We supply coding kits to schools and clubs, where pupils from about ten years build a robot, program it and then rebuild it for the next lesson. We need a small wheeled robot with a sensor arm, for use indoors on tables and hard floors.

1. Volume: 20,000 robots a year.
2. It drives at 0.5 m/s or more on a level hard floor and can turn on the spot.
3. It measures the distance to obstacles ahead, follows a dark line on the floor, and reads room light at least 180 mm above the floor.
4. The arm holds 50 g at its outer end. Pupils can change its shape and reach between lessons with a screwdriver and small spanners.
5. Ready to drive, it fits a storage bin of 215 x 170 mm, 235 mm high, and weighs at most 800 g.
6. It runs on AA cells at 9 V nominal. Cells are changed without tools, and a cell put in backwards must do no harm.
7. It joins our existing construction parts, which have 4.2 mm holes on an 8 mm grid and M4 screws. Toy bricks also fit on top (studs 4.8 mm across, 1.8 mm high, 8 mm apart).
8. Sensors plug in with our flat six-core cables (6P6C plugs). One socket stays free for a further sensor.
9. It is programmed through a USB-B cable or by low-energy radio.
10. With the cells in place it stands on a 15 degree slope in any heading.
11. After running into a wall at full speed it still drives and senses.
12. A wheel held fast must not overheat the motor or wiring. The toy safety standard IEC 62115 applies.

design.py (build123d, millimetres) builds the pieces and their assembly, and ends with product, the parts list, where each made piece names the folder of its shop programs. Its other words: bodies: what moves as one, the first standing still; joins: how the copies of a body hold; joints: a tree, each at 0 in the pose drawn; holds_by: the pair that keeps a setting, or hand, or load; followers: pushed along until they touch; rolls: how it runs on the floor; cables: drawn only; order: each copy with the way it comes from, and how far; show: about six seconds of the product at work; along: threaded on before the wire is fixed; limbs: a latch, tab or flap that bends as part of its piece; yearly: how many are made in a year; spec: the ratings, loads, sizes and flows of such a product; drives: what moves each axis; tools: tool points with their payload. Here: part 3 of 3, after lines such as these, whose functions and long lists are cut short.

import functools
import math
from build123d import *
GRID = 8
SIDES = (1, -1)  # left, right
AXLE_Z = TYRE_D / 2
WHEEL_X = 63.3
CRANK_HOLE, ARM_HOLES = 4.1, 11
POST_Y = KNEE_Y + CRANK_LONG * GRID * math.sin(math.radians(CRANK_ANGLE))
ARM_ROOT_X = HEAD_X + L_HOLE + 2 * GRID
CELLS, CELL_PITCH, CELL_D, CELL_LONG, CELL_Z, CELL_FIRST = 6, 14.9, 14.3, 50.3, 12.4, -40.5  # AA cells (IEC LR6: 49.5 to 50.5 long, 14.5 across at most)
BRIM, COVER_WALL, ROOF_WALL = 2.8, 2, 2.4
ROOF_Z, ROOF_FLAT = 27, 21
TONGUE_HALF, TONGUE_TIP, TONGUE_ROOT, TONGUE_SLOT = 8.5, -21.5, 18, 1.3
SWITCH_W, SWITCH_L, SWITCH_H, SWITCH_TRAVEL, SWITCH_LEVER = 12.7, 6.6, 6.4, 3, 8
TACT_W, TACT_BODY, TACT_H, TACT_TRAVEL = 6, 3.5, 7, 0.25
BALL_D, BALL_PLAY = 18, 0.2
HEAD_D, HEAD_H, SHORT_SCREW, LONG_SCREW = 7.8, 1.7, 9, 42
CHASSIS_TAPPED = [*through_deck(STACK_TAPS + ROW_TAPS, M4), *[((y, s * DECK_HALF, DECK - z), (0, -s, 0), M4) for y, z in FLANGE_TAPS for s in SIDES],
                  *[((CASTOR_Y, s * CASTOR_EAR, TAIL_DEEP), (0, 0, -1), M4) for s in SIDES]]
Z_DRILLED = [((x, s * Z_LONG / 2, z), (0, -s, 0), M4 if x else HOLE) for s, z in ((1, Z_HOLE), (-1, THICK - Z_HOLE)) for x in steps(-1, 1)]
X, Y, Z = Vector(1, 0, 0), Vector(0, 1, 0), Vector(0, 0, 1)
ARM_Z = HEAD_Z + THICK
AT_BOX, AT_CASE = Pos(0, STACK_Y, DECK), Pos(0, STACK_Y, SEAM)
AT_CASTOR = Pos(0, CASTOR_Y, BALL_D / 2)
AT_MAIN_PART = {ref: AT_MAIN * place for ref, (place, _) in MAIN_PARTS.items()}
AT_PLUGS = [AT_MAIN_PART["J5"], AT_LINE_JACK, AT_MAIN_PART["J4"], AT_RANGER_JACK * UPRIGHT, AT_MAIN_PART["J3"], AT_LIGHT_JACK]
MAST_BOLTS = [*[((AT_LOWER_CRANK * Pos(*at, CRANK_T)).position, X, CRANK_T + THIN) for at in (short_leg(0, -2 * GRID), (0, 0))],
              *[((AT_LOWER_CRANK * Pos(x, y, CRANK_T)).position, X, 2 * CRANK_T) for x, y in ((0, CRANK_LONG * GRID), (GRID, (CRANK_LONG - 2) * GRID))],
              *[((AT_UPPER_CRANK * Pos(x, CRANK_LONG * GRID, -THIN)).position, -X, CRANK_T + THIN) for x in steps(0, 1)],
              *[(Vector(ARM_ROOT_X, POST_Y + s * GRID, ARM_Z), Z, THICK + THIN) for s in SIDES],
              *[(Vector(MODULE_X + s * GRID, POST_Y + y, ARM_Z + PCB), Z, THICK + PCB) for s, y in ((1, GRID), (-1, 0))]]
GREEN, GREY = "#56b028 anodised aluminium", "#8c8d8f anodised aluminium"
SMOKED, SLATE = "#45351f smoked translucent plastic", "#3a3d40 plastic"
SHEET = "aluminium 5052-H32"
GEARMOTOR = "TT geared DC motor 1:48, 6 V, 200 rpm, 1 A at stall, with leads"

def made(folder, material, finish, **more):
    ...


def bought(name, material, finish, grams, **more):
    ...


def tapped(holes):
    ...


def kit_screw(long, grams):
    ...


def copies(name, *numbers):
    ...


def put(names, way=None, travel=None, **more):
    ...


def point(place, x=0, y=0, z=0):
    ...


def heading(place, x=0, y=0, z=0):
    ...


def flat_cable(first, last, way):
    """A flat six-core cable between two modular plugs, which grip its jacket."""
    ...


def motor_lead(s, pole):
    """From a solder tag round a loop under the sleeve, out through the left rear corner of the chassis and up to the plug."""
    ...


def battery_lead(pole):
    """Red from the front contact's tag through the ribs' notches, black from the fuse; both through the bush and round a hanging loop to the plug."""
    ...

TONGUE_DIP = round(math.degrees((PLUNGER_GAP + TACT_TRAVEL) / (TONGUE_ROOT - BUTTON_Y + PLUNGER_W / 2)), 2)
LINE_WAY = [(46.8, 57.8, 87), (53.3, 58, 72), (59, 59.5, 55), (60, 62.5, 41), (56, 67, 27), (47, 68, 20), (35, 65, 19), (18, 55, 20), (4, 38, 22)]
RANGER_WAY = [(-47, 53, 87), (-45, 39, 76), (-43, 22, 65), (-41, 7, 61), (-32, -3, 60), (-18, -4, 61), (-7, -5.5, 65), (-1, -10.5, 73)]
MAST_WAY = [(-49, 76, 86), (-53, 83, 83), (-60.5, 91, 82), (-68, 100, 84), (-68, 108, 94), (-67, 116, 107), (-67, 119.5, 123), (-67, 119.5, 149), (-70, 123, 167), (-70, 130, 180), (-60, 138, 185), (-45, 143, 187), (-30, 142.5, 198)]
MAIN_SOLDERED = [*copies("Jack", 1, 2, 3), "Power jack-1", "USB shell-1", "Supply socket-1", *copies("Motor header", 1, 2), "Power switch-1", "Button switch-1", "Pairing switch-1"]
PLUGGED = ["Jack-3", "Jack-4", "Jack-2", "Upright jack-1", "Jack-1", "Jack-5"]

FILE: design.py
CONTACTS = copies("Bridge contact", *range(1, CELLS)) + copies("End contact", 1, 2)


def bolt(first):
    """The steps for the two screws and nuts of one of the mast's laps."""
    way = MAST_BOLTS[first - 1][1]
    return [step for k in (first, first + 1) for step in (put(f"Screw-{k}", way, 12), put(f"Nut-{k}", -way, 8))]


product = {
    "name": "Q-Scout coding robot with sensor mast",
    "yearly": 20000,
    "pieces": {
        "Chassis": made("chassis", SHEET, GREEN, threads=tapped(CHASSIS_TAPPED)),
        "Z bracket": made("z_bracket", SHEET, GREEN, threads=tapped(Z_DRILLED)),
        "Bumper": made("bumper", SHEET, GREEN),
        "Left wing": made("left_wing", SHEET, GREEN),
        "Right wing": made("right_wing", SHEET, GREEN),
        "L bracket": made("l_bracket", SHEET, GREY),
        "Cranked plate": made("cranked_plate", SHEET, GREY),
        "Arm plate": made("arm_plate", SHEET, GREY),
        "Bridge contact": made("bridge_contact", "stainless spring steel 301", "nickel", flexible=True),
        "End contact": made("end_contact", "stainless spring steel 301", "nickel", flexible=True),
        "Hub": made("hub", "ABS", "#66696d plastic"),
        "Tyre": made("tyre", "TPE", "#353538 rubber"),
        "Castor housing": made("castor_housing", "acetal (POM)", "#74787c plastic"),
        "Castor cap": made("castor_cap", "acetal (POM)", "#74787c plastic"),
        "Battery box": made("battery_box", "ABS", SLATE),
        "Battery drawer": made("battery_drawer", "ABS", SLATE),
        "Tray": made("tray", "PC", SMOKED),
        "Cover": made("cover", "PC", SMOKED),
        "Tile": made("tile", "ABS", "#7b7f82 plastic"),
        "Collar": made("collar", "ABS", "black plastic"),
        "Main board": made("main_board", "FR4", "black"),
        "Ranger board": made("ranger_board", "FR4", "black"),
        "Line board": made("line_board", "FR4", "black"),
        "Light board": made("light_board", "FR4", "black"),
        "Gearbox": bought(GEARMOTOR, "ABS", "#1a7fc0 plastic", 11),
        "Motor": bought(GEARMOTOR, "steel", "zinc steel", 17),
        "Motor strap": bought(GEARMOTOR, "PVC", "clear", 0.4),
        "Output shaft": bought(GEARMOTOR, "acetal (POM)", "white plastic", 0.8),
        "Ball": {"bought": f"BALL {BALL_D}"},
        "Cell": {"bought": "CELL AA", "grams": 23},
        "Jack": bought("modular jack 6P6C, side entry, 1.5 A", "PBT-GF30", "black plastic", 1.5),
        "Power jack": bought("modular jack 6P6C, side entry, 1.5 A, orange", "PBT-GF30", "#f04e1c plastic", 1.5),
        "Upright jack": bought("modular jack 6P6C, top entry, 1.5 A", "PBT-GF30", "#55585c plastic", 1.5),
        "Modular plug": bought("modular plug 6P6C", "PC", "clear", 0.8),
        "USB shell": bought("USB-B socket", "steel", "nickel", 2.2),
        "USB insert": bought("USB-B socket", "PBT-GF30", "white plastic", 1),
        "Supply socket": bought("barrel socket 5.5 x 2.1, 24 V 5 A", "PBT-GF30", "black plastic", 1.3),
        "Supply plug": bought("right-angle barrel plug 5.5 x 2.1, 24 V 5 A", "PVC", "black plastic", 3),
        "Pack fuse": bought("resettable fuse, radial, 16 V, holds 3 A, trips at 5.1 A", "PA6", "#d9a520 plastic", 0.4),
        "Lead bush": bought("strain-relief bush for a 4 mm hole, moulded on the lead", "TPU", "black rubber", 0.1),
        "Motor header": bought("PH header, two pins, 2 A", "PA6", "white plastic", 0.2),
        "Motor plug": bought("PH plug, two contacts, 2 A", "PA6", "white plastic", 0.1),
        "Power switch": bought("slide switch, right angle, 28 V 5 A", "steel", "nickel", 1.2),
        "Power lever": bought("slide switch, right angle, 28 V 5 A", "PA6", "black plastic", 0.1),
        "Button switch": bought("tactile switch 6 x 6 x 7, 12 V 50 mA", "PA6", "black plastic", 0.25),
        "Button stem": bought("tactile switch 6 x 6 x 7, 12 V 50 mA", "PA6", "black plastic", 0.05),
        "Pairing switch": bought("tactile switch 6 x 6, right angle, 12 V 50 mA", "PA6", "black plastic", 0.4),
        "Pairing stem": bought("tactile switch 6 x 6, right angle, 12 V 50 mA", "PA6", "black plastic", 0.05),
        "Transducer": bought("ultrasonic transducer 16 mm, 40 kHz", "aluminium", "aluminium", 1.8),
        "Transducer screen": bought("ultrasonic transducer 16 mm, 40 kHz", "steel", "blackened steel", 0.3),
        "Line eye": bought("reflective infrared sensor TCRT5000L on a 3.5 mm spacer", "PC", "black plastic", 0.3),
        "Screw": kit_screw(SHORT_SCREW, 1.3),
        "Long screw": kit_screw(LONG_SCREW, 3.8),
        "Nut": {"bought": "ISO4032 M4"},
        "Motor screw": {"bought": "ISO7045 M3x25"},
        "Motor nut": {"bought": "ISO10511 M3"},  # a nylon insert locks it
        "Wheel screw": {"bought": "TAPPING 2.2x8"},
        "Board screw": {"bought": "TAPPING 2.2x6.5"},
    },
    "bodies": {
        "frame": ["Chassis-1"],
        "left wheel": ["Output shaft-1", "Hub-1", "Tyre-1", "Wheel screw-1"],
        "right wheel": ["Output shaft-2", "Hub-2", "Tyre-2", "Wheel screw-2"],
        "castor ball": ["Ball-1"],
        "power lever": ["Power lever-1"],
        "button stem": ["Button stem-1"],
        "pairing stem": ["Pairing stem-1"],
    },
    "joins": [
        *[[f"Tyre-{k}", f"Hub-{k}", "snap"] for k in (1, 2)],  # the tyre is stretched over the flange and grips the seat behind it
        ["Battery drawer-1", "Battery box-1", "snap"],
        ["Lead bush-1", "Battery drawer-1", "snap"],
        ["Cover-1", "Tray-1", "snap"],
        *[[name, "Battery drawer-1", "press"] for name in CONTACTS],
        ["Pack fuse-1", "End contact-2", "solder"],
        *[[name, "Cover-1", "press"] for name in copies("Tile", 1, 2)],
        *[[name, "Main board-1", "solder"] for name in MAIN_SOLDERED],
        *[[name, "Ranger board-1", "solder"] for name in ["Upright jack-1", *copies("Transducer", 1, 2)]],
        *[[name, "Line board-1", "solder"] for name in ["Jack-4", *copies("Line eye", 1, 2)]],
        ["Jack-5", "Light board-1", "solder"],
        *[[f"Modular plug-{k}", jack, "snap"] for k, jack in enumerate(PLUGGED, 1)],
        *[[f"Motor plug-{k}", f"Motor header-{k}", "press"] for k in (1, 2)],  # held by spring contacts and a friction lock, and pulled by hand
        ["Supply plug-1", "Supply socket-1", "press"],  # held by spring contacts, and pulled by hand
    ],

    "joints": [
        *[{"name": name, "type": "hinge", "on": "frame", "moves": name, "at": [s * WHEEL_X, 0, AXLE_Z], "axis": [1, 0, 0]} for s, name in zip(SIDES, ("left wheel", "right wheel"))],
        {"name": "castor", "type": "ball", "on": "frame", "moves": "castor ball", "at": point(AT_CASTOR), "axis": [1, 0, 0]},
        {"name": "power", "type": "slide", "on": "frame", "moves": "power lever", "at": point(AT_MAIN_PART["SW1"], z=3), "axis": [1, 0, 0], "range": [0, SWITCH_TRAVEL], "holds_by": ["Power switch-1", "Power lever-1"]},
        {"name": "button", "type": "slide", "on": "frame", "moves": "button stem", "at": point(AT_MAIN_PART["SW2"], z=TACT_H), "axis": [0, 0, -1], "range": [0, TACT_TRAVEL]},
        {"name": "pairing", "type": "slide", "on": "frame", "moves": "pairing stem", "at": point(AT_MAIN_PART["SW3"], z=3.6), "axis": [1, 0, 0], "range": [0, TACT_TRAVEL]},
    ],
    "limbs": [{"name": "tongue", "of": "Cover-1", "box": [[-TONGUE_HALF - 0.1, TONGUE_TIP - 0.1, TACT_H - 1], [TONGUE_HALF + 0.1, TONGUE_ROOT - 0.1, ROOF_Z + 1]],
               "at": point(AT_CASE, 0, TONGUE_ROOT, ROOF_Z - ROOF_WALL / 2), "axis": [1, 0, 0], "range": [0, TONGUE_DIP]}],
    "followers": [{"joint": "button", "between": ["Button stem-1", "tongue"], "toward": -1}],
    "drives": [{"joint": name, "by": [f"Gearbox-{k}", f"Output shaft-{k}"], "rated": 0.02, "peak": 0.08, "speed": 1200} for k, name in enumerate(("left wheel", "right wheel"), 1)],
    "tools": [{"on": "Arm plate-1", "at": [ARM_ROOT_X + (ARM_HOLES - 1) * GRID, POST_Y, ARM_Z], "payload_kg": 0.05}],  # an estimate, a few modules; the top bracket yields under 8 N here
    "rolls": {"along": [0, -1, 0], "wheels": [["left wheel", "Tyre-1"], ["right wheel", "Tyre-2"], ["castor.turn", "Ball-1"]]},
    # Battery rail: six AA cells, 9 V, 2.7 A at most (both motors stalled 1.7 A, 5 V rail with all lamps lit 0.5 A, J6 0.5 A). Resettable fuse of 3 A in the drawer, battery lead, barrel plug J1 (5 A),
    # a like fuse on the board, power switch (5 A), which cuts the drives, and a P-channel MOSFET against a reversed supply. The controller reads the rail's voltage.
    # 5 V rail, 1 A: step-down converter from the battery rail, or USB; controller, USB bridge, lamps, buzzer and the sensor ports. A diode ahead of the converter keeps USB power from the motors.
    # 3.3 V rail: linear regulator from the 5 V rail, 0.25 A; radio module.
    # Left and right motor, 0.36 A each running: the two bridges of the DRV8848 (2 A peak each), pulsed to 6 V; motor leads on J7 and J8. They have no brake or encoder.
    # Whatever the program does, each bridge chops at 1 A, and a resettable fuse of 0.5 A opens under a motor that stays stalled. The controller reads both currents.
    # Ranger, line sensor and light sensor: ports J4, J5 and J3, each by a flat six-core cable wired pin to pin. Every sensor works in every port.
    # J6 is a spare port that also has 0.5 A of battery power through a fuse of its own, on two contacts that are open in the sensors and in the other ports.
    "cables": [
        *flat_cable(AT_PLUGS[0], AT_PLUGS[1], LINE_WAY),
        *flat_cable(AT_PLUGS[2], AT_PLUGS[3], RANGER_WAY),
        *flat_cable(AT_PLUGS[4], AT_PLUGS[5], MAST_WAY),
        *[motor_lead(s, pole) for s in SIDES for pole in SIDES],
        *[battery_lead(pole) for pole in SIDES],
    ],
    "order": [
        put("Chassis-1"),
        *[put([f"{name}-{k}" for name in ("Gearbox", "Motor", "Motor strap", "Output shaft")], path=[[-4 * s, 0, 0], [0, 0, -40]]) for k, s in enumerate(SIDES, 1)],
        put(copies("Motor screw", 1, 2), X, 28), put(copies("Motor nut", 1, 2), -X, 8),
        put(copies("Motor screw", 3, 4), -X, 28), put(copies("Motor nut", 3, 4), X, 8),
        {"group": "castor", "steps": [put("Castor housing-1"), put("Ball-1", Z, 30), put("Castor cap-1", Z, 15)]},
        put("@castor", -Z, 20), put(copies("Screw", 19, 20), -Z, 20),
        put("Z bracket-1", -Y, 40), put("Bumper-1", -Y, 50), put("Z bracket-2", -Z, 50), put(copies("Screw", 13, 14), Z, 15),
        {"group": "line sensor", "steps": [put("Line board-1"), put("Jack-4", Z, 10), put(copies("Line eye", 1, 2), -Z, 10)]},
        put("@line sensor", -Z, 30), put(copies("Screw", 17, 18), -Z, 20),
        {"group": "ranger", "steps": [put("Ranger board-1"), put("Upright jack-1", Y, 10), *[put([f"Transducer-{k}", f"Transducer screen-{k}"], -Y, 10) for k in (1, 2)]]},
        put("@ranger", Z, 30), put(copies("Screw", 15, 16), -Y, 20),
        put("Left wing-1", X, 20), put(copies("Screw", 21, 22), X, 20),
        put("Right wing-1", -X, 20), put(copies("Screw", 23, 24), -X, 20),
        *[step for k, s in enumerate(SIDES, 1) for step in ({"group": f"wheel {k}", "steps": [put(f"Hub-{k}"), put(f"Tyre-{k}", s * X, 30)]}, put(f"@wheel {k}", s * X, 20), put(f"Wheel screw-{k}", s * X, 35))],
        {"group": "light sensor", "steps": [put("Light board-1"), put("Jack-5", Z, 10), put("Collar-1", Z, 10), put(copies("Board screw", 5, 6), -Z, 10)]},
        {"group": "mast", "steps": [put("L bracket-1"), put("Cranked plate-1", X, 30), *bolt(1), put("Cranked plate-2", -X, 20), *bolt(3), put("L bracket-2", Z, 40), *bolt(5)]},
        put("@mast", Z, 20), put(copies("Screw", 11, 12), Z, 15),
        put("Battery box-1", Z, 30),
        {"group": "main board", "steps": [put("Main board-1"), put([*copies("Jack", 1, 2, 3), "Power jack-1", "Supply socket-1", *copies("Motor header", 1, 2)], Z, 15), put(["USB shell-1", "USB insert-1"], Z, 15),
                                          put(["Power switch-1", "Power lever-1"], Z, 15), put(["Button switch-1", "Button stem-1"], Z, 15), put(["Pairing switch-1", "Pairing stem-1"], Z, 15)]},
        {"group": "controller", "steps": [put("Tray-1"), put("@main board", Z, 15), put(copies("Board screw", 1, 2, 3, 4), Z, 20), put("Cover-1", Z, 25), put(copies("Tile", 1, 2), Z, 10)]},
        put("@controller", Z, 30), put(copies("Long screw", 1, 2, 3, 4), Z, 50),
        {"group": "arm", "steps": [put("Arm plate-1"), put("@light sensor", Z, 20), *bolt(9)]},
        put("@arm", Z, 20), *bolt(7),
        {"group": "minus contact", "steps": [put("End contact-2"), put("Pack fuse-1", Z, 15)]},
        # The leads are threaded through the drawer's face and soldered before the contacts are pressed home.
        {"group": "drawer", "steps": [put("Battery drawer-1"), put("Lead bush-1", Y, 15), put(CONTACTS[:-1], Z, 20), put("@minus contact", Z, 20), put(copies("Cell", *range(1, CELLS + 1)), Z, 25)]},
        put("@drawer", Y, 110),
        *[put(f"Modular plug-{k}", heading(at, y=-1), 11) for k, at in enumerate(AT_PLUGS, 1)],
        put([*copies("Motor plug", 1, 2), "Supply plug-1"], Y, 15),
    ],
    "show": [
        {"move": {"power": SWITCH_TRAVEL}, "seconds": 0.4}, {"light": True, "seconds": 0.3}, {"move": {"tongue": TONGUE_DIP}, "seconds": 0.2}, {"move": {"tongue": 0}, "seconds": 0.2},
        {"move": {"roll": 450}, "seconds": 2}, {"move": {"roll": 150}, "seconds": 1.5}, {"move": {"roll": 500}, "seconds": 1.6},
    ],
    "spec": {"size": [199, 152, None], "grams": 665, "volts": 9},
}
